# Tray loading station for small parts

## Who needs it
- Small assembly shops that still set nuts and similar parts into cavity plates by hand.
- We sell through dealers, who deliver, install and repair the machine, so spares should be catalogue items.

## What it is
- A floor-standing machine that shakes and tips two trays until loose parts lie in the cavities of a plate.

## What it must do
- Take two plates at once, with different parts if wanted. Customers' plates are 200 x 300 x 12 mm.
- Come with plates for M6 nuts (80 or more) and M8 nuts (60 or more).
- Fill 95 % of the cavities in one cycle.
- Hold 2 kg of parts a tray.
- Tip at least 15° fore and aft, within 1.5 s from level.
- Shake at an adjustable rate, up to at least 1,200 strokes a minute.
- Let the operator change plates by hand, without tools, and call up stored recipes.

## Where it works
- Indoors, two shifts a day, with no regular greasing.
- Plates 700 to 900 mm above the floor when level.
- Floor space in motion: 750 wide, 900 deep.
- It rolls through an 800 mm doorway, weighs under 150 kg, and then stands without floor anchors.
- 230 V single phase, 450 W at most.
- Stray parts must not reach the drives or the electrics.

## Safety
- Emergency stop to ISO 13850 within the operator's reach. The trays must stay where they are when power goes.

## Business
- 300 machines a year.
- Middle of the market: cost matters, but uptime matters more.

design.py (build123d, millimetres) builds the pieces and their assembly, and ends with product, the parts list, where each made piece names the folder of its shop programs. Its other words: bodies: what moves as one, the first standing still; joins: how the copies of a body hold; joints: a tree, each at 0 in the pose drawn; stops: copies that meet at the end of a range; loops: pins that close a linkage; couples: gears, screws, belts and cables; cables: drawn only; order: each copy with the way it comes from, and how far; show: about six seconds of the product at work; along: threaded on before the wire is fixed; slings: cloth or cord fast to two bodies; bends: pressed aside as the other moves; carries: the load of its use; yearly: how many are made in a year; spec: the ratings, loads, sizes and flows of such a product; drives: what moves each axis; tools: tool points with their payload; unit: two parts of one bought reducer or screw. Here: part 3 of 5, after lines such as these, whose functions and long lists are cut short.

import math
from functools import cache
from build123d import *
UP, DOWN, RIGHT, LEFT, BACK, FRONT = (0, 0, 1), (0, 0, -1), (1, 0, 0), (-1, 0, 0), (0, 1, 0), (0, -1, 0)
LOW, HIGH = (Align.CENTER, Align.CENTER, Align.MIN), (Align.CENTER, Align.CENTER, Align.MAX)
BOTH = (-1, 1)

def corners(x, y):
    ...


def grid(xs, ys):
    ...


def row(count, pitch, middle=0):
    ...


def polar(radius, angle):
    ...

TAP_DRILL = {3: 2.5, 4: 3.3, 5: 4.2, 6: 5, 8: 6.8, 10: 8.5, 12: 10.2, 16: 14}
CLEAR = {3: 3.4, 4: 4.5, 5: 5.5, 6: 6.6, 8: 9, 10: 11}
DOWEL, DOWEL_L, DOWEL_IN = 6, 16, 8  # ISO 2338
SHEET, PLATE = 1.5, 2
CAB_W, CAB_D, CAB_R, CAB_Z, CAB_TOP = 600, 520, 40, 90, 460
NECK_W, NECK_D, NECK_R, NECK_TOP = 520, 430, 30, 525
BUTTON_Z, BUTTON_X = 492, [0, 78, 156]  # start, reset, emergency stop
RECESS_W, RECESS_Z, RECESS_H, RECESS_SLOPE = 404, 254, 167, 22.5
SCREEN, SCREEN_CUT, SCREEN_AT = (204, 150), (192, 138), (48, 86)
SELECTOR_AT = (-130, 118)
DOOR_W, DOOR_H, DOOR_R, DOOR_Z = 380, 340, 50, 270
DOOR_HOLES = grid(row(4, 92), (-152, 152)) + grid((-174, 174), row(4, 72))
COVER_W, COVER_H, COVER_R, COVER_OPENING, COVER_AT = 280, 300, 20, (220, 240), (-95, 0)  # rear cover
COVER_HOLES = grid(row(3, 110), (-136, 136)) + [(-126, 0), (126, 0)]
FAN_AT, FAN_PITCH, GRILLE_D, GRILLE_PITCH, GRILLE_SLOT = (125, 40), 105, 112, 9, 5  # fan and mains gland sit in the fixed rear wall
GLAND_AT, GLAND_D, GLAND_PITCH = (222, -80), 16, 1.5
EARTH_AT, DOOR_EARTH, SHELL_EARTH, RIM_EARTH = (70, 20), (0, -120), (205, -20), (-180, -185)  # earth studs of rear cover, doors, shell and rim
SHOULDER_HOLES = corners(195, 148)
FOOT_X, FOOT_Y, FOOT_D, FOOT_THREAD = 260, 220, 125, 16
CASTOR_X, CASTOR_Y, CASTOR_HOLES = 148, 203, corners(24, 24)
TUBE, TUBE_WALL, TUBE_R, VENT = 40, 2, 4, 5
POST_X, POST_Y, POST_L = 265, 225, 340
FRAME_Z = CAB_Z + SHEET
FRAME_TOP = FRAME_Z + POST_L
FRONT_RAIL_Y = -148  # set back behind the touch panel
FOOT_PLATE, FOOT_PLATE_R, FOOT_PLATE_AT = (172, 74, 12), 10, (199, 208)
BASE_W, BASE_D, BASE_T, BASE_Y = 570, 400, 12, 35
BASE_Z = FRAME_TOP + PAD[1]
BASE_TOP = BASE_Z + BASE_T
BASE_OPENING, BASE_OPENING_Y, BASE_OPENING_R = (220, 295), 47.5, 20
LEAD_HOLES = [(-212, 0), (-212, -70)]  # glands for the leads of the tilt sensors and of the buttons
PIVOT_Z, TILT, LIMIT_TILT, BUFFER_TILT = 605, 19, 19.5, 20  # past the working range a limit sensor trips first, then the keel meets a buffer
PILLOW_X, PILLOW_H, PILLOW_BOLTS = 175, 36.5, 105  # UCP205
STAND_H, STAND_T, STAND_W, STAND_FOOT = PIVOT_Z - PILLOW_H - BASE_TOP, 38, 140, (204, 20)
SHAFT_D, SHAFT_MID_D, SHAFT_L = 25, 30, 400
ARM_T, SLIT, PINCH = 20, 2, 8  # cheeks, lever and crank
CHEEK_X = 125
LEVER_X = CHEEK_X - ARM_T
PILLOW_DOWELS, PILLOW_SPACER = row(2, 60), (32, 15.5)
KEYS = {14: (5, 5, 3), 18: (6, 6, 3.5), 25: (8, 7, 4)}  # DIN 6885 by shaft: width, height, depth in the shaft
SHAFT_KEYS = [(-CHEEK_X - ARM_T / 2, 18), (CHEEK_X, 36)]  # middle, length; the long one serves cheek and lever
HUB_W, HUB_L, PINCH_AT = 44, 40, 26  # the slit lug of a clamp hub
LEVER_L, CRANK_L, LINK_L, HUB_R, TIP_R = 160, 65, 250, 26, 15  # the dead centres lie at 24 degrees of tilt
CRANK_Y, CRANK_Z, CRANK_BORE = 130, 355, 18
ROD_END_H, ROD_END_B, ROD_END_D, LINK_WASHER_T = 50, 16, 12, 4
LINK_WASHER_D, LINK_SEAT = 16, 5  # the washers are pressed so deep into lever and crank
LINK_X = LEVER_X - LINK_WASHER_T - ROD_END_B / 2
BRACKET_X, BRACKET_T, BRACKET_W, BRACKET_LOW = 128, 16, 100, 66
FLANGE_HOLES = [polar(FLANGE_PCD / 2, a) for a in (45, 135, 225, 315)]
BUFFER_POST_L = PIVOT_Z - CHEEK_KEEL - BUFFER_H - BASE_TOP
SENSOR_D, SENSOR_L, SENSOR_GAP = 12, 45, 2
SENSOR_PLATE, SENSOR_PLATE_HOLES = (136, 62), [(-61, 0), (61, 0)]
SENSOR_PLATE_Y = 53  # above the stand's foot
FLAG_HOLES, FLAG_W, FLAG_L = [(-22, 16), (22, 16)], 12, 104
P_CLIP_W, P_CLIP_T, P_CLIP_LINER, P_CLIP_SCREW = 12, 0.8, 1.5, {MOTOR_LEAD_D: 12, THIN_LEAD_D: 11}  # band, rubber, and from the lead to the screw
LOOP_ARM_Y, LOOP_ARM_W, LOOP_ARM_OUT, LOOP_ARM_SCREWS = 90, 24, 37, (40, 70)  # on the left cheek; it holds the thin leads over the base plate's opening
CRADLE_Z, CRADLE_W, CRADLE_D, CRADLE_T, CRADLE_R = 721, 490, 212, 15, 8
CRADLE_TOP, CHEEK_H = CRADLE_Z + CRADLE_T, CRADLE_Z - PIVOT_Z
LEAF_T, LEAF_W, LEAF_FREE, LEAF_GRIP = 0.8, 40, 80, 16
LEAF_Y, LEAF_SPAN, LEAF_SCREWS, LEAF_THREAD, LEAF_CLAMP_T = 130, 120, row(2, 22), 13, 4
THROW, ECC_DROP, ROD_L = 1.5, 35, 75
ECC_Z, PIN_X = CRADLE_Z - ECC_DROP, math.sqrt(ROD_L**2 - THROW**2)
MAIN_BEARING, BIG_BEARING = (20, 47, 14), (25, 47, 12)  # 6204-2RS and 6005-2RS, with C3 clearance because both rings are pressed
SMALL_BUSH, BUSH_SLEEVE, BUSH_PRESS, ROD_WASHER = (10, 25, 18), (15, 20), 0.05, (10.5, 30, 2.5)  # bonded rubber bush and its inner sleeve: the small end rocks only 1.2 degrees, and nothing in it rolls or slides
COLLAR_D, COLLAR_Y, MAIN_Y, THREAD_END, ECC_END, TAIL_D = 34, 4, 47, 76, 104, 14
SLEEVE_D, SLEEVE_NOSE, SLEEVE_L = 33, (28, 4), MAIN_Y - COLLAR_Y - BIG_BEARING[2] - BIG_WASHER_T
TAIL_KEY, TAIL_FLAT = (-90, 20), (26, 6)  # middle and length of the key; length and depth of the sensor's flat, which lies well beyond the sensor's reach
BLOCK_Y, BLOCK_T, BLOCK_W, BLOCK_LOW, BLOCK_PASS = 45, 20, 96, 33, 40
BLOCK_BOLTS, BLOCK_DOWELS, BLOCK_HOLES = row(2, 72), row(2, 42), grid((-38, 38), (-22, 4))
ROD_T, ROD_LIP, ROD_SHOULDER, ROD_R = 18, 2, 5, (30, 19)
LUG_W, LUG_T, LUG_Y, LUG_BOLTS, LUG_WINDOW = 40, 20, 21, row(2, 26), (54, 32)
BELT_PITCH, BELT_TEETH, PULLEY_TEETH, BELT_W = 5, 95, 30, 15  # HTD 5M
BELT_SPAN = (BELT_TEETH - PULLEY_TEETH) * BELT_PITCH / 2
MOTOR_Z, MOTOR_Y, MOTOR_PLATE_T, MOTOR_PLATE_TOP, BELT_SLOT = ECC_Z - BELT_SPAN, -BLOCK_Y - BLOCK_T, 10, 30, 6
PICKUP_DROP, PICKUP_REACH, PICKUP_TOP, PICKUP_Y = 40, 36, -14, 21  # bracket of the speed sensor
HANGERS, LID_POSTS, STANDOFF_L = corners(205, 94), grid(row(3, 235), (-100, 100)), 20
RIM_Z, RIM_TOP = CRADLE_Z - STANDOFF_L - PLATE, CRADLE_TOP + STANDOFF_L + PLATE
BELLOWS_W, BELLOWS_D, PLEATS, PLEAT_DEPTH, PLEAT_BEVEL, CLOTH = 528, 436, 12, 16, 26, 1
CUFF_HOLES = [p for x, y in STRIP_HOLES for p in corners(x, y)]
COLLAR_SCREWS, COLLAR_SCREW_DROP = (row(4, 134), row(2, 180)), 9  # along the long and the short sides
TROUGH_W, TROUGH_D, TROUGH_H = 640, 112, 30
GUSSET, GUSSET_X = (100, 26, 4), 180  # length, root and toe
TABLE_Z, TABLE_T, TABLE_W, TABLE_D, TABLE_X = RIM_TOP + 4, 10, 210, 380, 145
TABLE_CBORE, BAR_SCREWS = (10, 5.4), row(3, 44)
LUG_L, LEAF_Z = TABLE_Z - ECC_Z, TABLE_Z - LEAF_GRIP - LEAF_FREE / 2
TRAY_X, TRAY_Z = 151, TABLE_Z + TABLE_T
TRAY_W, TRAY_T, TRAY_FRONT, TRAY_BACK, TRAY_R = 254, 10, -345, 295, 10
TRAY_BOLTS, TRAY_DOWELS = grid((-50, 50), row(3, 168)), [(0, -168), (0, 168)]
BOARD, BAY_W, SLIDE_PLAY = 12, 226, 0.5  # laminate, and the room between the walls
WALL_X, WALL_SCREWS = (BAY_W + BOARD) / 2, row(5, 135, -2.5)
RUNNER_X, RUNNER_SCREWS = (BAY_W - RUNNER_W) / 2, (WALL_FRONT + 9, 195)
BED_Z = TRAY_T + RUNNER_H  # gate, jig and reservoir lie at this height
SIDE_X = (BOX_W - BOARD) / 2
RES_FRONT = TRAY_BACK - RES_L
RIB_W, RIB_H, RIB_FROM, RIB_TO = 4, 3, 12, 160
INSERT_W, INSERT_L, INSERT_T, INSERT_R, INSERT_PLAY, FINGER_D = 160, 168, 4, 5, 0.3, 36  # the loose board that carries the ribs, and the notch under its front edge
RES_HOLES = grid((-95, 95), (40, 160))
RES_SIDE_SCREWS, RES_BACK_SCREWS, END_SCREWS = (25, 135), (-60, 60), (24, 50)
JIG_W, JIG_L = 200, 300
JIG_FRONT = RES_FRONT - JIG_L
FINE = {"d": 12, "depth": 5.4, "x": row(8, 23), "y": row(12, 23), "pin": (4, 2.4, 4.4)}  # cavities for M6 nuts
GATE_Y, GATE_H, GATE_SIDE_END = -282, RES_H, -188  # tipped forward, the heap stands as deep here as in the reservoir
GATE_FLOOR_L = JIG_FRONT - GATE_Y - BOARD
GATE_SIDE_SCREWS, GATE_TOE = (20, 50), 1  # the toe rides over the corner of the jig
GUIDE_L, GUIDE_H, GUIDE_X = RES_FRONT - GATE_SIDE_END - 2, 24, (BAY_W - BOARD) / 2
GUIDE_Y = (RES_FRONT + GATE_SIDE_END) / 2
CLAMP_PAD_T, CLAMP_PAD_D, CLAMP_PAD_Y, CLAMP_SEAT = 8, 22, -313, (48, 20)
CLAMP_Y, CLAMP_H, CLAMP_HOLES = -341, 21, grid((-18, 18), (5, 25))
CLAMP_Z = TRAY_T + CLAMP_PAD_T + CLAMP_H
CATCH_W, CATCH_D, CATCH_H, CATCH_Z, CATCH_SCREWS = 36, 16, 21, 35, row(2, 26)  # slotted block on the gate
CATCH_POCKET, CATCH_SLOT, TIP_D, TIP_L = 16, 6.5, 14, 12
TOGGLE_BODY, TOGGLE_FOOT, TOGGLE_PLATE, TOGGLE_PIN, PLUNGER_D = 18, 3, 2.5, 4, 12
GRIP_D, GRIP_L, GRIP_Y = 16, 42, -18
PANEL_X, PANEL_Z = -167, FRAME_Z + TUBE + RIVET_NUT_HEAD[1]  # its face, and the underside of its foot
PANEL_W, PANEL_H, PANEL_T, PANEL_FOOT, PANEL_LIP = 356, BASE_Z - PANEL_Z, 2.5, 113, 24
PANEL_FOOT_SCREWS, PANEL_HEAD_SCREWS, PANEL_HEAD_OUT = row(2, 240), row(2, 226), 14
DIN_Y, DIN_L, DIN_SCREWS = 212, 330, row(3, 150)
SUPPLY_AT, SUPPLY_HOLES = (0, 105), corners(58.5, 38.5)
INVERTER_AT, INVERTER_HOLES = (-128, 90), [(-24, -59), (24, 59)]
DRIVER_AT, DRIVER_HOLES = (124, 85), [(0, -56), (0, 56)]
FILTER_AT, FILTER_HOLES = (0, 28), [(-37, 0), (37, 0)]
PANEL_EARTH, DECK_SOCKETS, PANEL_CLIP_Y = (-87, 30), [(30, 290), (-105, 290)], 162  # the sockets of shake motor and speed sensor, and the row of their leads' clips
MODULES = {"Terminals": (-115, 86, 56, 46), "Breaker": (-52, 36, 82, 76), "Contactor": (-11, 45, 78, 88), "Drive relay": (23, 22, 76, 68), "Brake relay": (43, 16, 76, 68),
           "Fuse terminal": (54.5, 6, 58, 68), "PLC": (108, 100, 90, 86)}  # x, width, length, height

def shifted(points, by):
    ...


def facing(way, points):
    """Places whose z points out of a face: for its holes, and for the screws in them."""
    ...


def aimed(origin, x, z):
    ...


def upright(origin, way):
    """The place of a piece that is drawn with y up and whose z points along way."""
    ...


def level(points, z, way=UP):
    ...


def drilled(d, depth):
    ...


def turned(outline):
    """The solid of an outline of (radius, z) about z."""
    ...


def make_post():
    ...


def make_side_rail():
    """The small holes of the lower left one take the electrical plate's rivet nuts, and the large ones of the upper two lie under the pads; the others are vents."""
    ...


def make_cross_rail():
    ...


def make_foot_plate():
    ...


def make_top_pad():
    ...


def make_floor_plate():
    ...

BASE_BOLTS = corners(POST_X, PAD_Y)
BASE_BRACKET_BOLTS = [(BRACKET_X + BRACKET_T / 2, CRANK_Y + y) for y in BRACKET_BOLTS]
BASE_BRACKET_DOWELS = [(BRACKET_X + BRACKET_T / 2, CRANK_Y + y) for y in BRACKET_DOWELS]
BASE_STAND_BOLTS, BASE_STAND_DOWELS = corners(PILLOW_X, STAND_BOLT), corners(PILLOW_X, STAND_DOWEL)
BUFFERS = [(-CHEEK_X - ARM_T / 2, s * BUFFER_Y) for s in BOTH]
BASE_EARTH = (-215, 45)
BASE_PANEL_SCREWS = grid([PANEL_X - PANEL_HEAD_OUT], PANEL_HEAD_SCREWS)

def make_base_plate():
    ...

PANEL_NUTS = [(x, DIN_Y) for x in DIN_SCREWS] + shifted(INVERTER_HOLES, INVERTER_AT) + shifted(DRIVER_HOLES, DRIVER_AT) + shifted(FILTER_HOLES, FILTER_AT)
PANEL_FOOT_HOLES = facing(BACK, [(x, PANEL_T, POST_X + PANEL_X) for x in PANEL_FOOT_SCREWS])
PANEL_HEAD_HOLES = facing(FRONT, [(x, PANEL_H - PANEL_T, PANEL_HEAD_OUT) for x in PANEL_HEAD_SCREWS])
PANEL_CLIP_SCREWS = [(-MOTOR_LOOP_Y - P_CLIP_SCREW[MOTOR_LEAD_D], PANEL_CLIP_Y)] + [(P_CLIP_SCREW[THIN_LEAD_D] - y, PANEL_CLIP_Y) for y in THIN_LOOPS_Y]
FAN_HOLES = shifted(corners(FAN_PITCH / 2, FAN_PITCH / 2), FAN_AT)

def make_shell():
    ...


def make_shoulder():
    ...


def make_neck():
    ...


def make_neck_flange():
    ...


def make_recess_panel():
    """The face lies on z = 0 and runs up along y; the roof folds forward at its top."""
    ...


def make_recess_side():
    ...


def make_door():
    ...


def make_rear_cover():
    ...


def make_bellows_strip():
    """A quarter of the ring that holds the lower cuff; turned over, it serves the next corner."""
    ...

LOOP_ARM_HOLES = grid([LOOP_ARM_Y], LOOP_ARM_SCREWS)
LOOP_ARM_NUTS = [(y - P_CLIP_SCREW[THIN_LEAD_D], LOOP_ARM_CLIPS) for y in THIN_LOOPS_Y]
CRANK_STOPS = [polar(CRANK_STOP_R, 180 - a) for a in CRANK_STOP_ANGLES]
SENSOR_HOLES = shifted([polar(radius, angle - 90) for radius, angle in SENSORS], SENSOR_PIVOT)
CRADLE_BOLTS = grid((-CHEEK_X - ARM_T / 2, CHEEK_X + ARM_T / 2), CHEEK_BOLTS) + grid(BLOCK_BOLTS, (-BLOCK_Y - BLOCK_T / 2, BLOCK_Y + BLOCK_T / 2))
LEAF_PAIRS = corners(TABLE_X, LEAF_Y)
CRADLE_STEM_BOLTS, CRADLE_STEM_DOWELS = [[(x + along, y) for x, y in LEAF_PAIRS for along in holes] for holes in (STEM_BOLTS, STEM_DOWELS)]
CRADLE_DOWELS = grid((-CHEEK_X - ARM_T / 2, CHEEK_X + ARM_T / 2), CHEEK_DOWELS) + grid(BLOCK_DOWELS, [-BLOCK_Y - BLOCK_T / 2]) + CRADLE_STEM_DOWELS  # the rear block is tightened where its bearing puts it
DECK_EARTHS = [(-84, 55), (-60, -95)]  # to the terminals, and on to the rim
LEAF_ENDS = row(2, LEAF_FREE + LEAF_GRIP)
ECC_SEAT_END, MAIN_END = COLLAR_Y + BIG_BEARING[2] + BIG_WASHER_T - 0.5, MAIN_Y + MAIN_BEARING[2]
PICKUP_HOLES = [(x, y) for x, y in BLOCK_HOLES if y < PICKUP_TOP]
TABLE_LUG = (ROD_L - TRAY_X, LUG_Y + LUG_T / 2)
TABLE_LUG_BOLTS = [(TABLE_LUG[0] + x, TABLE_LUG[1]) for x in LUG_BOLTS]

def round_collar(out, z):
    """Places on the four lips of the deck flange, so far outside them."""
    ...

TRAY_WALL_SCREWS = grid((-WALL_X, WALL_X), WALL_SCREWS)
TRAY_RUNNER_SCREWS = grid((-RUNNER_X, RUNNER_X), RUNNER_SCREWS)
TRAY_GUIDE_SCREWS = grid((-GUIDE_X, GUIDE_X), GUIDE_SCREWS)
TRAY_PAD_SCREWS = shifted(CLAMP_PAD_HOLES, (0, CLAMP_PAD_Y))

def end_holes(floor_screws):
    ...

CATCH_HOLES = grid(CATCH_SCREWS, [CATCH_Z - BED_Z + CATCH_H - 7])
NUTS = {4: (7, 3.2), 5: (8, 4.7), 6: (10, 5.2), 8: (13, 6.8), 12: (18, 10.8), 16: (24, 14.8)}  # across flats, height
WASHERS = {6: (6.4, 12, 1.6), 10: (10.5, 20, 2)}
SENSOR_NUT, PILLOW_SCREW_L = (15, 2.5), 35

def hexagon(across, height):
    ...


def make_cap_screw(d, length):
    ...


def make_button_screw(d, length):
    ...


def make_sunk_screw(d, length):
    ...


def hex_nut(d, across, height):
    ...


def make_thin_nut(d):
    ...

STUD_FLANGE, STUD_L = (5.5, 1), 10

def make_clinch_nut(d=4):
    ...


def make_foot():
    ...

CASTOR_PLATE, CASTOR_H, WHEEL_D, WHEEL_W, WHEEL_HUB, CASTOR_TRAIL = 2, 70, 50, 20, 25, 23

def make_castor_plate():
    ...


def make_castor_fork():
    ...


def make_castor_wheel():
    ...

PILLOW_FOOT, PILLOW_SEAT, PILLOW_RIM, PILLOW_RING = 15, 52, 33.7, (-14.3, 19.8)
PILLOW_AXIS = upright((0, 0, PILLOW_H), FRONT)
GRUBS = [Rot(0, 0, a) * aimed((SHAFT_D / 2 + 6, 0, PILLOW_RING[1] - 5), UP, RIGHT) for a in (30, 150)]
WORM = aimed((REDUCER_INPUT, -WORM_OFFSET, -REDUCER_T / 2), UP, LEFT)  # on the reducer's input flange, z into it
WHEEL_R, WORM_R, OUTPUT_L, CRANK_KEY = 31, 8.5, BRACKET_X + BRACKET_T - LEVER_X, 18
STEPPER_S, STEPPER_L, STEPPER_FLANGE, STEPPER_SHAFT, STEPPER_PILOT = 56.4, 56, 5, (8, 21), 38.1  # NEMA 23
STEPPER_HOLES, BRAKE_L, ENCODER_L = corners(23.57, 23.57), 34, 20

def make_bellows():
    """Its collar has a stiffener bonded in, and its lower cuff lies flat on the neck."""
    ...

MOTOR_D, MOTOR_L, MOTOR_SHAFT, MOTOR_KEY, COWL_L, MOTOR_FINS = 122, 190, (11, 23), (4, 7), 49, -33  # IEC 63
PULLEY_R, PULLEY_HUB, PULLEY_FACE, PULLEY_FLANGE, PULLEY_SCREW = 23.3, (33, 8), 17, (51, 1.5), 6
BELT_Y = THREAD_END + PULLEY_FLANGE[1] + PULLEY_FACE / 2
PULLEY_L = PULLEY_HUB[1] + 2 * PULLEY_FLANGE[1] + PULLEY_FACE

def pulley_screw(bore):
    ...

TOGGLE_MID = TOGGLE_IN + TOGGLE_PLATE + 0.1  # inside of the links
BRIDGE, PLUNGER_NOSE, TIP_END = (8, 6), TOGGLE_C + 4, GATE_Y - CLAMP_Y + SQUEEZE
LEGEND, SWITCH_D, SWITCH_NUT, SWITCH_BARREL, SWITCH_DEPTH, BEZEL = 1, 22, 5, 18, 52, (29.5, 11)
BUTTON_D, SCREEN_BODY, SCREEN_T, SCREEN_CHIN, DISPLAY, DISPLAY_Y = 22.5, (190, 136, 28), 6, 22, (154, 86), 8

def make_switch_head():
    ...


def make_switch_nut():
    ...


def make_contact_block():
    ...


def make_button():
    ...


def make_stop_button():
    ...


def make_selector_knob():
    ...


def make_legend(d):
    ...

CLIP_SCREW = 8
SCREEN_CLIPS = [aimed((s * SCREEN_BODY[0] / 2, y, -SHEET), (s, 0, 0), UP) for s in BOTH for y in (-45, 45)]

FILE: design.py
def make_touch_panel():
    with BuildPart() as panel:
        with BuildSketch():
            RectangleRounded(*SCREEN, 4)
        extrude(amount=SCREEN_T)
        chamfer(panel.edges().group_by(Axis.Z)[-1], 1.5)
        with BuildSketch(Plane.YZ):  # the chin under the face steps back and slopes away
            with Locations((-SCREEN[1] / 2, SCREEN_T)):
                Polygon((0, 0), (0, -3), (SCREEN_CHIN, -0.8), (SCREEN_CHIN, 0), align=None)
        extrude(amount=SCREEN[0] / 2, both=True, mode=Mode.SUBTRACT)
        Box(*SCREEN_BODY, align=HIGH)
        with Locations((0, DISPLAY_Y, SCREEN_T)):
            Box(*DISPLAY, 2, align=HIGH, mode=Mode.SUBTRACT)
        with Locations(*[at * Pos(0, 0, -14) for at in SCREEN_CLIPS]):
            Box(8, 10, 4, mode=Mode.SUBTRACT)
    return panel.part


def make_display():
    with BuildPart() as glass:
        Box(*DISPLAY, 1.5, align=LOW)
    return glass.part


def make_screen_clip():
    """It hooks into the case, and its screw bears on the sheet."""
    with BuildPart() as clip:
        with Locations((0, 0, -14)):
            Box(8, 10, 4)
        with Locations((6.5, 0, -12)):
            Box(13, 12, 12)
        with Locations((CLIP_SCREW, 0, 0)):
            drilled(4, 20)
    return clip.part


DIN_H, DIN_W, MODULE_NOSE = 7.5, 35, 45  # IEC 60715 top-hat rail


def make_din_rail():
    half = [(13.5, 0), (13.5, DIN_H - 1), (DIN_W / 2, DIN_H - 1), (DIN_W / 2, DIN_H), (12.5, DIN_H), (12.5, 1)]
    with BuildPart() as rail:
        with BuildSketch(Plane.YZ):
            Polygon(*half, *[(-y, z) for y, z in half[::-1]], align=None)
        extrude(amount=DIN_L / 2, both=True)
        with Locations(*grid(DIN_SCREWS, [0])):
            Hole(CLEAR[4] / 2)
    return rail.part


def make_module(name):
    """It clips over the rail's flanges at z = 0, and has a row of terminals on each shoulder."""
    x, width, length, height = MODULES[name]
    nose = min(MODULE_NOSE, length - 20) / 2
    w = DIN_W / 2
    half = [(w - 2, 0), (w - 2, 12), (w, 12), (w, -1), (w - 0.5, -1), (w + 0.5, -4), (w + 1.2, -4), (w + 1.2, 12), (w + 3, 12), (w + 3, -4), (length / 2, -4), (length / 2, 0.75 * height), (nose, 0.75 * height), (nose, height)]
    with BuildPart() as module:
        with BuildSketch(Plane.YZ):
            Polygon(*half, *[(-y, z) for y, z in half[::-1]], align=None)
        extrude(amount=width / 2, both=True)
        with Locations(*level(grid(row(max(width // 10, 1), 10), row(2, length - 10)), 0.75 * height)):
            drilled(5, 4)
    return module.part


SUPPLY = (159, 97, 30)


def make_supply():
    length, width, height = SUPPLY
    with BuildPart() as supply:
        Box(length, width, height - 13, align=LOW)
        with Locations((-8.5, 0, 0)):
            Box(length - 17, width, height, align=LOW)
        with Locations(*level(grid([length / 2 - 8], row(7, 9.5, -12)), height - 13)):  # terminal screws
            drilled(6.5, 2)
        with Locations(*[(x - 8.5, 0, height) for x in row(12, 10)]):  # vents
            Box(4, 70, 2, mode=Mode.SUBTRACT)
        with Locations(*level(SUPPLY_HOLES, 0, DOWN)):
            drilled(3, 4)
    return supply.part


LUG = 3  # the feet of inverter, driver and filter
INVERTER, DRIVER, FILTER = (68, 104, 118), (75, 100, 34), (60, 40, 30)


def footed(body, foot, holes):
    with BuildPart() as unit:
        Box(*body, align=LOW)
        chamfer(unit.edges().group_by(Axis.Z)[-1], 1.5)
        Box(*foot, LUG, align=LOW)
        with Locations(*level(holes, LUG)):
            drilled(CLEAR[4], LUG)
    return unit.part


def make_inverter():
    with BuildPart() as inverter:
        add(footed(INVERTER, (INVERTER[0], 128), INVERTER_HOLES))
        with Locations(*[(x, 0, 22) for x in row(8, 8)]):  # heat sink
            Box(5, INVERTER[1], 34, mode=Mode.SUBTRACT)
        with Locations((0, 10, INVERTER[2])):  # keypad
            Box(50, 40, 3, mode=Mode.SUBTRACT)
    return inverter.part


def make_driver():
    with BuildPart() as driver:
        add(footed(DRIVER, (DRIVER[0], 122), DRIVER_HOLES))
        with Locations(*level(grid([6 - DRIVER[0] / 2], row(14, 6)), DRIVER[2])):
            drilled(3.5, 3)
    return driver.part


def make_filter():
    return footed(FILTER, (84, 14), FILTER_HOLES)


FAN_S, FAN_T, FAN_HUB = 120, 25, 42


def make_fan():
    with BuildPart() as frame:
        with BuildSketch():
            RectangleRounded(FAN_S, FAN_S, 6)
            Circle(FAN_S / 2 - 2.2, mode=Mode.SUBTRACT)
            with Locations(*corners(FAN_PITCH / 2, FAN_PITCH / 2)):
                Circle(2.15, mode=Mode.SUBTRACT)
        extrude(amount=FAN_T)
        with BuildSketch():  # motor base and struts
            Circle(FAN_HUB / 2)
            Rectangle(FAN_S - 2, 4.4)
            Rectangle(4.4, FAN_S - 2)
        extrude(amount=3.4)
        Cylinder(4, 15, align=LOW)
    return frame.part


def make_fan_rotor():
    with BuildPart() as rotor:
        with Locations((0, 0, 3.5)):
            Cylinder(FAN_HUB / 2, FAN_T - 4, align=LOW)
        with Locations((0, 0, 14)):
            with PolarLocations(36, 7):
                Box(36, 26, 1.5, rotation=(40, 0, 0))
        Cylinder(4.05, 15.1, align=LOW, mode=Mode.SUBTRACT)
    return rotor.part


CORD_D, GLAND_H, GLAND_THREAD, GLAND_NUT = 8.4, 23, 8, (22, 5)


@cache
def make_gland():
    with BuildPart() as gland:
        add(turned([(0, -GLAND_THREAD), (GLAND_D / 2, -GLAND_THREAD), (GLAND_D / 2, 0), (9, 0), (9, 18), (6.5, GLAND_H), (0, GLAND_H)]))
        with Locations((0, 0, 0), (0, 0, 7)):
            add(hexagon(19, 6))
        Hole(CORD_D / 2 + 0.1)
    return gland.part


@cache
def make_gland_nut():
    return hex_nut(GLAND_D, *GLAND_NUT)


# Neither plug enters the other's socket: the motor's has a solid insert and its ring goes over a nose; the sensor's is hollow and screws into a bore. Their contacts aren't drawn
SOCKET_TAIL, SOCKET_NOSE, MOTOR_PLUG_RING = 12, 10, (3, 16)
M12_D, M12_CORE, M12_TAIL, M12_FACE, M12_DEEP, M12_NUT, M12_RING = 12, 8.4, 15, 4, 9, (19, 3), (-4.5, 9.5)  # IEC 61076-2-101, coding A
ELBOW_D, ELBOW_TURN, ELBOW_ARM = 19, 12, 29  # an angled plug turns so far behind its ring


def elbow(start):
    """The housing of an angled plug; its lead leaves along +x."""
    r, turn = ELBOW_D / 2, start + ELBOW_TURN
    with BuildPart() as body:
        add(turned([(0, start + 0.1), (r, start + 0.1), (r, turn + r - 1), (r - 1, turn + r), (0, turn + r)]))
        with Locations(aimed((0, 0, turn), UP, RIGHT)):
            Cylinder(r - 1.5, ELBOW_ARM, align=LOW)
    return body.part


def make_motor_socket():
    """Its flange seats on z = 0; a rib in its mouth keys the plug."""
    r = GLAND_D / 2
    with BuildPart() as body:
        add(turned([(0, -SOCKET_TAIL), (r, -SOCKET_TAIL), (r, 0), (10, 0), (10, 2), (r, 2), (r, SOCKET_NOSE), (6, SOCKET_NOSE), (6, 2), (0, 2)]))
        with Locations((0, 5.5, 2)):
            Box(2, 2, SOCKET_NOSE - 2, align=LOW)
    return body.part


def make_motor_plug():
    start, end = MOTOR_PLUG_RING
    with BuildPart() as plug:
        add(elbow(end))
        add(turned([(0, start), (5.9, start), (5.9, end + 1), (0, end + 1)]))
        with Locations((0, 5.4, start)):
            Box(2.2, 2, SOCKET_NOSE - start, align=LOW, mode=Mode.SUBTRACT)
    return plug.part


def make_motor_plug_ring():
    start, end = MOTOR_PLUG_RING
    return turned([(GLAND_D / 2, start), (10.5, start), (10.5, end), (6, end), (6, SOCKET_NOSE), (GLAND_D / 2, SOCKET_NOSE)])


def make_sensor_socket():
    """Its flange seats on z = 0; a groove in its insert keys the plug."""
    r, bore, core, floor = GLAND_D / 2, M12_D / 2, M12_CORE / 2, M12_FACE - M12_DEEP
    with BuildPart() as body:
        add(turned([(0, -M12_TAIL), (r, -M12_TAIL), (r, 0), (10, 0), (10, M12_FACE), (bore, M12_FACE), (bore, floor), (core, floor), (core, M12_FACE - 0.5), (0, M12_FACE - 0.5)]))
        with Locations((0, core, floor)):
            Box(0.9, 0.7, M12_DEEP, align=LOW, mode=Mode.SUBTRACT)
    return body.part


def make_sensor_socket_nut():
    return hex_nut(GLAND_D, *M12_NUT)


def make_sensor_plug():
    (start, end), cup = M12_RING, M12_CORE / 2 + 0.15
    with BuildPart() as plug:
        add(elbow(end))
        add(turned([(0, M12_FACE), (cup, M12_FACE), (cup, start), (5, start), (5, end + 1), (0, end + 1)]))
        with Locations((0, cup, start)):
            Box(0.7, 0.7, M12_FACE - start, align=LOW)
    return plug.part


def make_sensor_plug_ring():
    start, end = M12_RING
    return turned([(5.1, start), (M12_D / 2, start), (M12_D / 2, M12_FACE), (10, M12_FACE), (10, end), (5.1, end)])


TAG_T, TAG_L, TAG_WIRE = 0.8, 18, 2.5


@cache
def make_earth_tag(d):
    with BuildPart() as tag:
        with BuildSketch():
            Circle(d + 0.25)
            Rectangle(9, 3.4, align=(Align.MIN, Align.CENTER))
            Circle(d / 2 + 0.15, mode=Mode.SUBTRACT)
        extrude(amount=TAG_T)
        with Locations(aimed((7.8, 0, TAG_WIRE), UP, RIGHT)):
            Cylinder(TAG_WIRE - 0.05, TAG_L - 7.8, align=LOW)
    return tag.part


PLUG_D, PLUG_L = 39.5, 62


def make_plug():
    """CEE 7/7; the cord leaves along +z."""
    with BuildPart() as plug:
        add(turned([(0, 0), (18.4, 0), (18.4, 17.5), (PLUG_D / 2, 17.5), (PLUG_D / 2, 21), (11, 38), (7, 40), (5.5, PLUG_L), (0, PLUG_L)]))
        with Locations(*grid(row(2, 19), [0])):
            Cylinder(2.4, 19, align=HIGH)
    return plug.part


# ---------------------------------------------------------------- The work: nuts


@cache
def blank_nut(d):
    with BuildPart() as nut:
        add(hexagon(*NUTS[d]))
        Hole(TAP_DRILL[d] / 2)
    return nut.part


def make_heap(d, depth, layers):
    """Nuts heaped against the reservoir's back wall, which stands at y = 0."""
    across, height = NUTS[d]
    pitch = 1.3 * across
    nuts = []
    for layer in range(layers):
        for j in range(int(depth * (1 - layer / (layers + 1)) / pitch)):
            for i, x in enumerate(row(int((2 * SIDE_X - BOARD) / pitch) - 1, pitch, pitch * (j % 2 - 0.5) / 2)):
                turn = 37 * i * i + 53 * j + 71 * layer
                lean, z = (turn % 70, height + (layer - 0.5) * pitch) if layer else (0, height / 2)
                nuts.append(Pos(x, -(j + 0.6) * pitch, z) * Rot(0, 0, turn) * Rot(lean, 0, 0) * Pos(0, 0, -height / 2) * blank_nut(d))
    return Compound(nuts)


def make_filling():
    """A nut in every cavity of the fine jig."""
    return Compound([Pos(x, y) * Rot(0, 0, 7 * x + 3 * y) * blank_nut(6) for x, y in grid(FINE["x"], FINE["y"])])


# ---------------------------------------------------------------- Where every copy sits


def each(frames, places):
    """The places of one piece, in every copy of it."""
    return [frame * at for frame in frames for at in places]


def spot(frame, x=0, y=0, z=0):
    return [round(v, 4) for v in (frame * Pos(x, y, z)).position]


FLIP = Rot(180, 0, 0)
ALONG = upright((0, 0, 0), RIGHT)  # a board that runs along the tray
SLOPE = polar(1, RECESS_SLOPE)
RECESS_OUT = (0, -SLOPE[0], SLOPE[1])
RECESS = aimed((0, SHEET - CAB_D / 2, RECESS_Z), RIGHT, RECESS_OUT)
PANEL = upright((PANEL_X, 0, PANEL_Z), LEFT)
MOTOR_PLUG, SENSOR_PLUG = [PANEL * aimed((x, y, -PANEL_T), FRONT, DOWN) for x, y in DECK_SOCKETS]  # their leads hang down
DOORS = [upright((s * CAB_W / 2, 0, DOOR_Z), (s, 0, 0)) for s in BOTH]
REAR = upright((0, CAB_D / 2, DOOR_Z), BACK)
COVER = REAR * Pos(*COVER_AT)
FAN_MOUNT = REAR * Pos(*FAN_AT, -SHEET) * FLIP
SWITCHES = [upright((x, -NECK_D / 2, BUTTON_Z), FRONT) for x in BUTTON_X] + [RECESS * Pos(*SELECTOR_AT)]
TOUCH = RECESS * Pos(*SCREEN_AT)
CASTORS = [Pos(x, y, FRAME_Z - FOOT_PLATE[2]) * Rot(0, 0, 90) for x, y in corners(CASTOR_X, CASTOR_Y)]
PLUG = aimed((-220, 1000, PLUG_D / 2), BACK, RIGHT)

# The crank's angle follows from the triangle of its centre, the lever's tip and the link.
LEVER_TIP, CRANK_AT = Vector(LINK_X, LEVER_L, PIVOT_Z), Vector(LINK_X, CRANK_Y, CRANK_Z)
REACH = LEVER_TIP - CRANK_AT
CRANK_ANGLE = math.degrees(math.atan2(REACH.Z, REACH.Y) + math.acos((REACH.length**2 + CRANK_L**2 - LINK_L**2) / (2 * REACH.length * CRANK_L)))
CRANK_WAY = Vector(0, *polar(1, CRANK_ANGLE))
CRANK_PIN = CRANK_AT + CRANK_WAY * CRANK_L
LINK = aimed((LEVER_TIP + CRANK_PIN) / 2, (LEVER_TIP - CRANK_PIN).cross(Vector(RIGHT)), LEVER_TIP - CRANK_PIN)
LINK_ENDS = [LINK, LINK * FLIP]
LINK_PINS = [aimed((LEVER_X, p.Y, p.Z), UP, LEFT) for p in (LEVER_TIP, CRANK_PIN)]
STANDS = [upright((s * (PILLOW_X + STAND_T / 2), 0, BASE_TOP), (-s, 0, 0)) for s in BOTH]
PILLOWS = [Pos(s * PILLOW_X, 0, PIVOT_Z - PILLOW_H) * Rot(0, 0, s * 90) for s in BOTH]
TILT_SHAFT = aimed((0, 0, PIVOT_Z), BACK, RIGHT)
CHEEKS = [upright((x, 0, PIVOT_Z), LEFT) for x in (-CHEEK_X, CHEEK_X + ARM_T)]
LEVER = aimed((CHEEK_X, 0, PIVOT_Z), UP, LEFT)
CRANK = aimed((CHEEK_X, CRANK_Y, CRANK_Z), CRANK_WAY.cross(Vector(LEFT)), LEFT)
REDUCER = upright((BRACKET_X + BRACKET_T, CRANK_Y, CRANK_Z), LEFT)
OUTPUT = aimed(REDUCER.position, CRANK_WAY, LEFT)
STEPPER = REDUCER * WORM
SENSOR_MOUNT = STANDS[0] * Pos(0, SENSOR_PLATE_Y, STAND_T)
SENSOR_OUT = PILLOW_X - STAND_T / 2 - CHEEK_X - ARM_T - PLATE - SENSOR_GAP  # of their faces, from the stand
PINCH_SEAT = facing(RIGHT, [(HUB_W / 2, -PINCH_AT, ARM_T / 2)])

ECCENTRIC = aimed((0, 0, ECC_Z), UP, BACK)
ENDS = [upright((0, 0, ECC_Z), (0, s, 0)) for s in BOTH]  # the front half serves the left table, the rear half the right
RODS = [aimed((0, s * (COLLAR_Y - ROD_LIP), ECC_Z + s * THROW), (s * PIN_X, 0, -s * THROW), (0, s, 0)) for s in BOTH]
PINS = [upright((s * PIN_X, 0, ECC_Z), (0, s, 0)) for s in BOTH]
BLOCKS = each(ENDS, [Pos(0, 0, BLOCK_Y + BLOCK_T) * Rot(0, 180, 0)])
MOTOR_MOUNT = upright((0, MOTOR_Y, MOTOR_Z), FRONT)
MOTOR = aimed((0, MOTOR_Y, MOTOR_Z), UP, FRONT)
MOTOR_ROTOR = MOTOR * Rot(0, 0, 180 / PULLEY_TEETH)  # half a tooth on, to meet the belt

PULLEYS = [aimed((0, -THREAD_END - PULLEY_L, ECC_Z), UP, BACK), MOTOR_ROTOR * Pos(0, 0, THREAD_END - PULLEY_HUB[1] + MOTOR_Y)]  # the upper one's hub points outward, away from the nut
PICKUP = ENDS[1] * Pos(0, 0, BLOCK_Y + BLOCK_T)
SPEED_SENSOR = Pos(0, BLOCK_Y + BLOCK_T + PICKUP_Y, ECC_Z - TAIL_D / 2 - SENSOR_GAP)
PAIRS = level(LEAF_PAIRS, LEAF_Z)
LEAVES = each(PAIRS, [upright((s * LEAF_SPAN / 2, 0, 0), (s, 0, 0)) for s in BOTH])
LEAF_CLAMPS = [leaf * Pos(0, end, LEAF_T) for end in LEAF_ENDS for leaf in LEAVES]  # the lower ones first
LEAF_BARS = each(PAIRS, [Pos(0, 0, LEAF_FREE / 2)])
TABLES = [Rot(0, 0, turn) * Pos(TRAY_X + PIN_X - ROD_L, 0, TABLE_Z) for turn in (180, 0)]
TRAYS = [Pos(table.position.X, 0, TRAY_Z) for table in TABLES]
CLAMPS = each(TRAYS, [Pos(0, CLAMP_Y, CLAMP_Z)])
RES_FLOORS = each(TRAYS, [Pos(0, RES_FRONT, BED_Z)])
RIB_INSERTS = each(RES_FLOORS, [Pos(0, INSERT_PLAY, BOARD - INSERT_T)])
RES_BACKS = each(TRAYS, [upright((0, TRAY_BACK - BOARD, BED_Z), BACK)])
GATE_FLOORS = each(TRAYS, [Pos(0, JIG_FRONT, BED_Z) * Rot(0, 0, 180)])
GATE_FRONTS = each(TRAYS, [upright((0, GATE_Y + BOARD, BED_Z), FRONT)])
JIGS = each(TRAYS, [Pos(0, RES_FRONT - JIG_L / 2, BED_Z)])
STUDS = {"shell": REAR * aimed((*SHELL_EARTH, -SHEET), BACK, DOWN), **{f"door {n}": door * Pos(*DOOR_EARTH) * FLIP for n, door in enumerate(DOORS, 1)}, "rim": Pos(*RIM_EARTH, RIM_TOP - PLATE) * FLIP}
EARTHS = {"panel": PANEL * aimed((*PANEL_EARTH, 0), BACK, UP), "base": aimed((*BASE_EARTH, BASE_Z), BACK, DOWN), "cover": COVER * aimed((*EARTH_AT, 0), FRONT, DOWN),
          "deck": aimed((*DECK_EARTHS[0], CRADLE_Z), BACK, DOWN), "cradle": aimed((*DECK_EARTHS[1], CRADLE_Z), FRONT, DOWN), **{name: at * Pos(0, 0, STUD_FLANGE[1]) for name, at in STUDS.items()}}
LOOP_ARM = upright((-CHEEK_X, 0, PIVOT_Z), RIGHT)
ARM_CLIPS = [LOOP_ARM * aimed((x, y, LOOP_ARM_OUT), LEFT, UP) for x, y in LOOP_ARM_NUTS]
MOTOR_CLIP, *PANEL_CLIPS = [PANEL * aimed((x, y, -PANEL_T), (-x, 0, 0), DOWN) for x, y in PANEL_CLIP_SCREWS]


def key_in(shaft, z):
    return aimed((shaft / 2 - KEYS[shaft][2], 0, z), UP, RIGHT)


def half_sunk(points, z):
    return level(points, z - DOWEL_IN)


AT = {
    # Frame
    "Floor plate": [Pos(0, 0, CAB_Z)],
    "Post": [aimed((x, y, FRAME_Z + POST_L / 2), (0, x, 0), UP) for x, y in corners(POST_X, POST_Y)],
    "Side rail": [aimed((s * POST_X, 0, z), x, BACK) for z, x in ((FRAME_Z + TUBE / 2, LEFT), (FRAME_TOP - TUBE / 2, RIGHT)) for s in BOTH],
    "Cross rail": [aimed((0, y, z), FRONT, RIGHT) for y, z in ((-POST_Y, FRAME_Z + TUBE / 2), (POST_Y, FRAME_Z + TUBE / 2), (FRONT_RAIL_Y, FRAME_TOP - TUBE / 2), (POST_Y, FRAME_TOP - TUBE / 2))],
    "Foot plate": [aimed((x, y, FRAME_Z - FOOT_PLATE[2] * (x * y > 0)), (x, 0, 0), (0, 0, x * y)) for x, y in corners(*FOOT_PLATE_AT)],
    "Top pad": [upright((x, y, FRAME_TOP), FRONT) for x, y in BASE_BOLTS],
    "Foot": [Pos(x, y) * Rot(0, 0, 135) for x, y in corners(FOOT_X, FOOT_Y)],
    "Foot nut": level(corners(FOOT_X, FOOT_Y), FRAME_Z - FOOT_PLATE[2], DOWN),
    "Castor plate": CASTORS,
    "Castor fork": CASTORS,
    "Castor wheel": CASTORS,
    "Castor screw": each(CASTORS, level(CASTOR_HOLES, -CASTOR_PLATE, DOWN)),
    "Base plate": [Pos(0, 0, BASE_Z)],
    "Base screw": level(BASE_BOLTS, BASE_TOP),
    # Cabinet
    "Shell": [Pos(0, 0, CAB_Z)],
    "Shoulder": [Pos(0, 0, BASE_TOP)],
    "Neck": [Pos(0, 0, CAB_TOP)],
    "Neck flange": [Pos(0, 0, NECK_TOP - PLATE)],
    "Recess panel": [RECESS],
    "Recess side": [Pos(x, SHEET - CAB_D / 2, RECESS_Z) * ALONG for x in (-RECESS_W / 2 - SHEET, RECESS_W / 2)],
    "Shoulder plate screw": level(SHOULDER_HOLES, CAB_TOP),
    "Door": DOORS,
    "Door nut": each(DOORS, level(DOOR_HOLES, -SHEET, DOWN)),
    "Door screw": each(DOORS, level(DOOR_HOLES, SHEET)),
    "Rear cover": [COVER],
    "Cover nut": each([COVER], level(COVER_HOLES, -SHEET, DOWN)),
    "Cover screw": each([COVER], level(COVER_HOLES, SHEET)),
    "Bellows": [Pos(0, 0, NECK_TOP)],
    "Bellows strip": [aimed((0, 0, NECK_TOP + CLOTH + PLATE * (i != j)), (i, 0, 0), (0, 0, i * j)) for i, j in corners(1, 1)],
    "Lower bellows nut": level(CUFF_HOLES, NECK_TOP - PLATE, DOWN),
    "Lower bellows screw": level(CUFF_HOLES, NECK_TOP + CLOTH + PLATE),
    "Upper bellows nut": each(round_collar(-PLATE, RIM_Z - COLLAR_SCREW_DROP), [FLIP]),
    "Upper bellows screw": round_collar(2 * CLOTH, RIM_Z - COLLAR_SCREW_DROP),
    # Controls
    "Touch panel": [TOUCH],
    "Display": [TOUCH * Pos(0, DISPLAY_Y, SCREEN_T - 2)],
    "Touch panel clip": each([TOUCH], SCREEN_CLIPS),
    "Clip screw": each(each([TOUCH], SCREEN_CLIPS), level([(CLIP_SCREW, 0)], -20, DOWN)),
    **{f"{name} {part}": [at * shift] for name, at in zip(("Start", "Reset", "Stop", "Power"), SWITCHES) for legend in [LEGEND * (name != "Reset")]
       for part, shift in (("bezel", Pos(0, 0, legend)), ("button", Pos(0, 0, legend)), ("contacts", Pos(0, 0, legend)), ("nut", Pos(0, 0, -SHEET) * FLIP))},
    "Start legend": [SWITCHES[0]],
    "Stop guard": [SWITCHES[2]],
    "Power legend": [SWITCHES[3]],
    # Electrics
    "Rivet nut": level(grid([-POST_X], PANEL_FOOT_SCREWS), FRAME_Z + TUBE),
    "Electrical plate": [PANEL],
    "Electrical plate screw": each([PANEL], PANEL_FOOT_HOLES),
    "Electrical plate nut": each([PANEL], level(PANEL_NUTS + [PANEL_EARTH], -PANEL_T, DOWN) + PANEL_HEAD_HOLES),
    "Plate head screw": level(BASE_PANEL_SCREWS, BASE_TOP),
    "DIN rail": [PANEL * Pos(0, DIN_Y)],
    "DIN rail screw": each([PANEL], level(grid(DIN_SCREWS, [DIN_Y]), 1)),
    **{name: [PANEL * Pos(x, DIN_Y, DIN_H)] for name, (x, width, length, height) in MODULES.items()},
    "Power supply": [PANEL * Pos(*SUPPLY_AT)],
    "Supply screw": each([PANEL], level(shifted(SUPPLY_HOLES, SUPPLY_AT), -PANEL_T, DOWN)),
    "Inverter": [PANEL * Pos(*INVERTER_AT)],
    "Stepper driver": [PANEL * Pos(*DRIVER_AT)],
    "Mains filter": [PANEL * Pos(*FILTER_AT)],
    "Unit screw": each([PANEL], level(PANEL_NUTS[len(DIN_SCREWS):], LUG)),
    "Fan": [FAN_MOUNT],
    "Fan rotor": [FAN_MOUNT],
    "Fan screw": each([REAR], level(FAN_HOLES, 0)),
    "Fan nut": each([REAR], level(FAN_HOLES, -SHEET - FAN_T, DOWN)),
    "Cable gland": [REAR * Pos(*GLAND_AT)],
    "Gland nut": [REAR * Pos(*GLAND_AT, -SHEET) * FLIP],
    "Lead gland": level(LEAD_HOLES, BASE_TOP),
    **{f"{name} {part}": [at * shift] for name, at in (("Motor", MOTOR_PLUG), ("Sensor", SENSOR_PLUG))
       for part, shift in (("socket", Pos()), ("socket nut", Pos(0, 0, -PANEL_T) * FLIP), ("plug", Pos()), ("plug ring", Pos()))},
    "Loop arm": [LOOP_ARM],
    "Loop arm screw": each([LOOP_ARM], level(LOOP_ARM_HOLES, PLATE)),
    "Motor lead clip": [MOTOR_CLIP],
    "Motor lead liner": [MOTOR_CLIP],
    "Thin lead clip": ARM_CLIPS + PANEL_CLIPS,
    "Thin lead liner": ARM_CLIPS + PANEL_CLIPS,
    "Lead clip nut": each(ARM_CLIPS, [Pos(0, 0, -PLATE) * FLIP]) + each([*PANEL_CLIPS, MOTOR_CLIP], [Pos(0, 0, -PANEL_T) * FLIP]),
    "Lead clip screw": each([*ARM_CLIPS, *PANEL_CLIPS, MOTOR_CLIP], [Pos(0, 0, 2 * P_CLIP_T)]),
    "Edge guard": [Pos(-BASE_OPENING[0] / 2, BASE_OPENING_Y, BASE_Z + BASE_T / 2)],
    "Mains plug": [PLUG],
    "Earth stud": list(STUDS.values()),
    "Stud earth tag": [EARTHS[name] for name in STUDS],
    "Stud nut": [EARTHS[name] * Pos(0, 0, TAG_T) for name in STUDS],
    "Earth tag": [EARTHS[name] for name in ("panel", "cover", "deck", "cradle")],
    "Earth screw": [EARTHS[name] * Pos(0, 0, TAG_T) for name in ("panel", "deck", "cradle")],
    "Base earth tag": [EARTHS["base"]],
    "Base earth screw": [EARTHS["base"] * Pos(0, 0, TAG_T)],
    "Cover earth screw": [COVER * Pos(*EARTH_AT, SHEET)],
    "Cover earth nut": [EARTHS["cover"] * Pos(0, 0, TAG_T)],
    # Tilt axis
    "Stand": STANDS,
    "Stand screw": level(BASE_STAND_BOLTS, BASE_TOP + STAND_FOOT[1]),
    "Stand dowel": half_sunk(BASE_STAND_DOWELS, BASE_TOP),
    "Pillow block": PILLOWS,
    "Pillow outer ring": each(PILLOWS, [PILLOW_AXIS]),
    "Pillow inner ring": each(PILLOWS, [PILLOW_AXIS]),
    "Pillow set screw": each(each(PILLOWS, [PILLOW_AXIS]), GRUBS),
    "Pillow spacer": [upright((s * (CHEEK_X + ARM_T), 0, PIVOT_Z), (s, 0, 0)) for s in BOTH],
    "Pillow dowel": half_sunk(grid((-PILLOW_X, PILLOW_X), PILLOW_DOWELS), PIVOT_Z - PILLOW_H),
    "Pillow screw": level(corners(PILLOW_X, PILLOW_BOLTS / 2), PIVOT_Z - PILLOW_H + PILLOW_FOOT),
    "Tilt shaft": [TILT_SHAFT],
    "Short key": [TILT_SHAFT * key_in(SHAFT_D, SHAFT_KEYS[0][0])],
    "Long key": [TILT_SHAFT * key_in(SHAFT_D, SHAFT_KEYS[1][0])],
    "Cheek": CHEEKS,
    "Lever": [LEVER],
    "Crank": [CRANK],
    "Pinch screw": each([*CHEEKS, LEVER, CRANK], PINCH_SEAT),
    "Flag": [CHEEKS[0] * Pos(0, 0, ARM_T)],
    "Flag screw": each(CHEEKS[:1], level(FLAG_HOLES, ARM_T + PLATE)),
    "Link rod": [LINK],
    "Rod end": each(LINK_ENDS, [Pos(0, 0, LINK_L / 2)]),
    "Jam nut": each(LINK_ENDS, [Pos(0, 0, LINK_L / 2 - ROD_END_H - ROD_END_D / 2)]),
    "Rod end ball": each(LINK_PINS, [Pos(0, 0, LEVER_X - LINK_X)]),
    "Link washer": each(LINK_PINS, [Pos(0, 0, -LINK_SEAT)]),
    "Link screw": each(LINK_PINS, [Pos(0, 0, -LINK_SEAT)]),
    "Reducer bracket": [REDUCER],
    "Crank stop": each([REDUCER], level(CRANK_STOPS, BRACKET_T)),
    "Bracket screw": level(BASE_BRACKET_BOLTS, BASE_TOP),
    "Bracket dowel": half_sunk(BASE_BRACKET_DOWELS, BASE_Z),
    "Reducer case": [REDUCER],
    "Worm wheel": [OUTPUT],
    "Worm": [STEPPER],
    "Reducer screw": each([REDUCER], level(FLANGE_HOLES, BRACKET_T)),
    "Crank key": [OUTPUT * key_in(CRANK_BORE, OUTPUT_L - ARM_T / 2)],
    "Tilt motor": [STEPPER],
    "Tilt rotor": [STEPPER],
    "Tilt brake": [STEPPER * Pos(0, 0, -STEPPER_L)],
    "Tilt encoder": [STEPPER * Pos(0, 0, -STEPPER_L - BRAKE_L)],
    "Tilt motor screw": each([STEPPER], level(STEPPER_HOLES, -STEPPER_FLANGE, DOWN)),
    "Buffer post": level(BUFFERS, BASE_TOP),
    "Buffer stud": level(BUFFERS, BASE_TOP + BUFFER_POST_L),
    "Buffer": level(BUFFERS, BASE_TOP + BUFFER_POST_L),
    "Sensor plate": [SENSOR_MOUNT],
    "Sensor plate screw": each([SENSOR_MOUNT], level(SENSOR_PLATE_HOLES, PLATE)),
    "Tilt sensor": each([SENSOR_MOUNT], level(SENSOR_HOLES, SENSOR_OUT)),
    "Tilt sensor nut": each([SENSOR_MOUNT], level(SENSOR_HOLES, 0, DOWN) + level(SENSOR_HOLES, PLATE)),
    # Deck and shake drive
    "Cradle": [Pos(0, 0, CRADLE_Z)],
    "Cradle screw": level(CRADLE_BOLTS, CRADLE_TOP),
    "Cradle dowel": half_sunk(CRADLE_DOWELS, CRADLE_Z),
    "Bearing block": BLOCKS,
    "Main inner ring": each(ENDS, [Pos(0, 0, MAIN_Y)]),
    "Main outer ring": each(ENDS, [Pos(0, 0, MAIN_Y)]),
    "Eccentric shaft": [ECCENTRIC],
    "Shaft sleeve": each(ENDS, [Pos(0, 0, MAIN_Y - SLEEVE_L)]),
    "Shaft nut": each(ENDS, [Pos(0, 0, MAIN_END)]),
    "Pulley key": [ECCENTRIC * key_in(TAIL_D, TAIL_KEY[0])],
    "Connecting rod": RODS,
    **{f"Big end {part}": each(RODS, [Pos(0, 0, ROD_LIP + z)]) for part, z in (("inner ring", 0), ("outer ring", 0), ("circlip", BIG_BEARING[2]), ("washer", BIG_BEARING[2]))},
    "Small end bush": each(RODS, [Pos(ROD_L, 0, 0)]),
    "Small end sleeve": each(PINS, [Pos(0, 0, LUG_Y - BUSH_SLEEVE[1])]),
    "Rod washer": each(PINS, [Pos(0, 0, LUG_Y - BUSH_SLEEVE[1]) * FLIP]),
    "Rod screw": each(PINS, [Pos(0, 0, LUG_Y - BUSH_SLEEVE[1] - ROD_WASHER[2]) * FLIP]),
    "Table lug": each(PINS, [Pos(0, 0, LUG_Y + LUG_T) * Rot(0, 180, 0)]),
    "Motor plate": [MOTOR_MOUNT],
    "Motor plate washer": each([MOTOR_MOUNT], level(shifted(BLOCK_HOLES, (0, BELT_SPAN)), MOTOR_PLATE_T)),
    "Motor plate screw": each([MOTOR_MOUNT], level(shifted(BLOCK_HOLES, (0, BELT_SPAN)), MOTOR_PLATE_T + WASHERS[6][2])),
    "Shake motor": [MOTOR],
    "Motor cowl": [MOTOR],
    "Shake rotor": [MOTOR_ROTOR],
    "Shake motor screw": each([MOTOR_MOUNT], level(FLANGE_HOLES, MOTOR_PLATE_T)),
    "Shaft pulley": PULLEYS[:1],
    "Motor pulley": PULLEYS[1:],
    "Pulley set screw": [at * pulley_screw(bore) for at, bore in zip(PULLEYS, (TAIL_D, MOTOR_SHAFT[0]))],
    "Belt": [aimed((0, -BELT_Y, MOTOR_Z), UP, FRONT)],
    "Sensor bracket": [PICKUP],
    "Sensor bracket screw": each([PICKUP], level(PICKUP_HOLES, PLATE)),
    "Speed sensor": [SPEED_SENSOR],
    "Speed sensor nut": [Pos(0, SPEED_SENSOR.position.Y, ECC_Z - PICKUP_DROP + z) for z in (PLATE, -SENSOR_NUT[1])],
    "Leaf post": each(PAIRS, [upright((0, LEAF_W / 2, -LEAF_FREE / 2), FRONT)]),
    "Leaf post screw": level(CRADLE_STEM_BOLTS, CRADLE_TOP),
    "Leaf bar": LEAF_BARS,
    "Leaf spring": LEAVES,
    "Leaf clamp": LEAF_CLAMPS,
    "Leaf screw": each(LEAF_CLAMPS, level(grid(LEAF_SCREWS, [0]), LEAF_CLAMP_T)),
    "Deck flange": [Pos(0, 0, RIM_Z)],
    "Hanger spacer": level(HANGERS, RIM_Z + PLATE),
    "Hanger screw": level(HANGERS, CRADLE_TOP),
    "Hanger nut": level(HANGERS, RIM_Z, DOWN),
    "Standoff": level(LID_POSTS, CRADLE_TOP),
    "Rim skirt": [Pos(0, 0, RIM_Z)],
    "Rim lid": [Pos(0, 0, RIM_TOP - PLATE)],
    "Lid screw": level(LID_POSTS, RIM_TOP),
    "Lid seal": [Pos(s * TABLE_X, 0, RIM_TOP) for s in BOTH],
    "Trough": [Pos(0, (NECK_D + TROUGH_D) / 2, RIM_TOP - TROUGH_H)],
    "Gusset": [Pos(s * GUSSET_X - PLATE / 2, NECK_D / 2, RIM_TOP - TROUGH_H) * ALONG for s in BOTH],
    # Tables and trays: the left one first
    "Table": TABLES,
    "Table screw": each(LEAF_BARS, level(grid(BAR_SCREWS, [0]), LEAF_GRIP + TABLE_T - TABLE_CBORE[1])),
    "Lug screw": each(TABLES, level(TABLE_LUG_BOLTS, TABLE_T)),
    "Lug dowel": each(TABLES, half_sunk([TABLE_LUG], 0)),
    "Tray dowel": each(TRAYS, half_sunk(TRAY_DOWELS, 0)),
    "Tray base": TRAYS,
    "Tray screw": each(TRAYS, level(TRAY_BOLTS, TRAY_T)),
    "Tray wall": each(TRAYS, [Pos(s * WALL_X - BOARD / 2, 0, TRAY_T) * ALONG for s in BOTH]),
    "Wall screw": each(TRAYS, level(TRAY_WALL_SCREWS + TRAY_RUNNER_SCREWS, 0, DOWN)),
    "Runner": each(TRAYS, [Pos(-RUNNER_X, 0, BED_Z) * Rot(0, 180, 0), Pos(RUNNER_X, 0, TRAY_T)]),
    "Guide strip": each(TRAYS, [Pos(s * GUIDE_X - BOARD / 2, GUIDE_Y, BED_Z) * ALONG for s in BOTH]),
    "Guide screw": each(TRAYS, level(TRAY_GUIDE_SCREWS, 0, DOWN)),
    "Clamp pad": each(TRAYS, [Pos(0, CLAMP_PAD_Y, TRAY_T)]),
    "Pad screw": each(TRAYS, level(TRAY_PAD_SCREWS, TRAY_T + CLAMP_PAD_T)),
    "Reservoir floor": RES_FLOORS,
    "Coarse rib insert": RIB_INSERTS[:1],
    "Fine rib insert": RIB_INSERTS[1:],
    "Reservoir side": each(TRAYS, [upright((s * SIDE_X + BOARD / 2, TRAY_BACK - BOARD, BED_Z + BOARD), LEFT) for s in BOTH]),
    "Reservoir back": RES_BACKS,
    "Reservoir floor screw": each(RES_FLOORS, level(grid((-SIDE_X, SIDE_X), RES_SIDE_SCREWS), 0, DOWN)),
    "Reservoir back screw": each(RES_BACKS, level(end_holes(RES_BACK_SCREWS), BOARD)),
    "Reservoir screw": each(RES_FLOORS, level(RES_HOLES, BOARD)),
    "Gate floor": GATE_FLOORS,
    "Gate side": each(TRAYS, [Pos(s * SIDE_X - BOARD / 2, GATE_Y + BOARD, BED_Z + BOARD) * ALONG for s in BOTH]),
    "Gate front": GATE_FRONTS,
    "Gate floor screw": each(GATE_FLOORS, level(grid((-SIDE_X, SIDE_X), [GATE_FLOOR_L - x for x in GATE_SIDE_SCREWS]), 0, DOWN)),
    "Gate front screw": each(GATE_FRONTS, level(end_holes([]), BOARD)),
    "Catch block": each(TRAYS, [upright((0, GATE_Y, CATCH_Z), FRONT)]),
    "Catch screw": each(GATE_FRONTS, level(CATCH_HOLES, 0, DOWN)),
    "Clamp body": CLAMPS,
    "Clamp plunger": CLAMPS,
    "Clamp handle": CLAMPS,
    "Clamp tip": each(CLAMPS, [upright((0, TIP_END - TIP_L, 0), BACK)]),
    "Spindle nut": each(CLAMPS, [upright((0, PLUNGER_NOSE, 0), BACK)]),
    "Clamp grip": each(CLAMPS, [Pos(0, GRIP_Y, -CLAMP_H - 2)]),
    "Clamp link": each(CLAMPS, [Pos(s * (TOGGLE_MID + TOGGLE_PLATE / 2), 0, 0) for s in BOTH]),
    "Clamp screw": each(CLAMPS, level(CLAMP_HOLES, TOGGLE_FOOT - CLAMP_H)),
    "Coarse jig": JIGS[:1],
    "Fine jig": JIGS[1:],
    "Heap of large nuts": [TRAYS[0] * Pos(0, TRAY_BACK - BOARD, BED_Z + BOARD + RIB_H)],
    "Heap of small nuts": [TRAYS[1] * Pos(0, TRAY_BACK - BOARD, BED_Z + BOARD + RIB_H)],
    "Aligned nuts": [JIGS[1] * Pos(0, 0, BOARD - FINE["depth"])],
}

if __name__ == "__main__":
    assembly = Compound(children=[
        AT["Floor plate"][0] * make_floor_plate(),  # Floor plate-1
        *[at * make_post() for at in AT["Post"]],  # Post
        *[at * make_side_rail() for at in AT["Side rail"]],  # Side rail
        *[at * make_cross_rail() for at in AT["Cross rail"]],  # Cross rail
        *[at * make_foot_plate() for at in AT["Foot plate"]],  # Foot plate
        *[at * make_top_pad() for at in AT["Top pad"]],  # Top pad
        *[at * make_foot() for at in AT["Foot"]],  # Foot
        *[at * make_thin_nut(FOOT_THREAD) for at in AT["Foot nut"]],  # Foot nut
        *[at * make_castor_plate() for at in AT["Castor plate"]],  # Castor plate
        *[at * make_castor_fork() for at in AT["Castor fork"]],  # Castor fork
        *[at * make_castor_wheel() for at in AT["Castor wheel"]],  # Castor wheel
        *[at * make_cap_screw(6, 12) for at in AT["Castor screw"]],  # Castor screw
        AT["Base plate"][0] * make_base_plate(),  # Base plate-1
        *[at * make_sunk_screw(10, 25) for at in AT["Base screw"]],  # Base screw
        AT["Shell"][0] * make_shell(),  # Shell-1
        AT["Shoulder"][0] * make_shoulder(),  # Shoulder-1
        AT["Neck"][0] * make_neck(),  # Neck-1
        AT["Neck flange"][0] * make_neck_flange(),  # Neck flange-1
        AT["Recess panel"][0] * make_recess_panel(),  # Recess panel-1
        *[at * make_recess_side() for at in AT["Recess side"]],  # Recess side
        *[at * make_cap_screw(5, 12) for at in AT["Shoulder plate screw"]],  # Shoulder plate screw
        *[at * make_door() for at in AT["Door"]],  # Door
        *[at * make_clinch_nut() for at in AT["Door nut"]],  # Door nut
        *[at * make_button_screw(4, 6) for at in AT["Door screw"]],  # Door screw
        AT["Rear cover"][0] * make_rear_cover(),  # Rear cover-1
        *[at * make_clinch_nut() for at in AT["Cover nut"]],  # Cover nut
        *[at * make_button_screw(4, 6) for at in AT["Cover screw"]],  # Cover screw
        AT["Bellows"][0] * make_bellows(),  # Bellows-1
        *[at * make_bellows_strip() for at in AT["Bellows strip"]],  # Bellows strip
        *[at * make_clinch_nut() for at in AT["Lower bellows nut"]],  # Lower bellows nut
        *[at * make_button_screw(4, 8) for at in AT["Lower bellows screw"]],  # Lower bellows screw
        *[at * make_clinch_nut() for at in AT["Upper bellows nut"]],  # Upper bellows nut
        *[at * make_button_screw(4, 8) for at in AT["Upper bellows screw"]],  # Upper bellows screw
        AT["Touch panel"][0] * make_touch_panel(),  # Touch panel-1
        AT["Display"][0] * make_display(),  # Display-1
        *[at * make_screen_clip() for at in AT["Touch panel clip"]],  # Touch panel clip
        *[at * make_cap_screw(4, 20) for at in AT["Clip screw"]],  # Clip screw
        AT["Start bezel"][0] * make_switch_head(),  # Start bezel-1
        AT["Start button"][0] * make_button(),  # Start button-1
        AT["Start contacts"][0] * make_contact_block(),  # Start contacts-1

        AT["Start nut"][0] * make_switch_nut(),  # Start nut-1
        AT["Reset bezel"][0] * make_switch_head(),  # Reset bezel-1
        AT["Reset button"][0] * make_button(),  # Reset button-1
        AT["Reset contacts"][0] * make_contact_block(),  # Reset contacts-1
        AT["Reset nut"][0] * make_switch_nut(),  # Reset nut-1
        AT["Stop bezel"][0] * make_switch_head(),  # Stop bezel-1
        AT["Stop button"][0] * make_stop_button(),  # Stop button-1
        AT["Stop contacts"][0] * make_contact_block(),  # Stop contacts-1
        AT["Stop nut"][0] * make_switch_nut(),  # Stop nut-1
        AT["Power bezel"][0] * make_switch_head(),  # Power bezel-1
        AT["Power button"][0] * make_selector_knob(),  # Power button-1
        AT["Power contacts"][0] * make_contact_block(),  # Power contacts-1
        AT["Power nut"][0] * make_switch_nut(),  # Power nut-1
        AT["Start legend"][0] * make_legend(56),  # Start legend-1
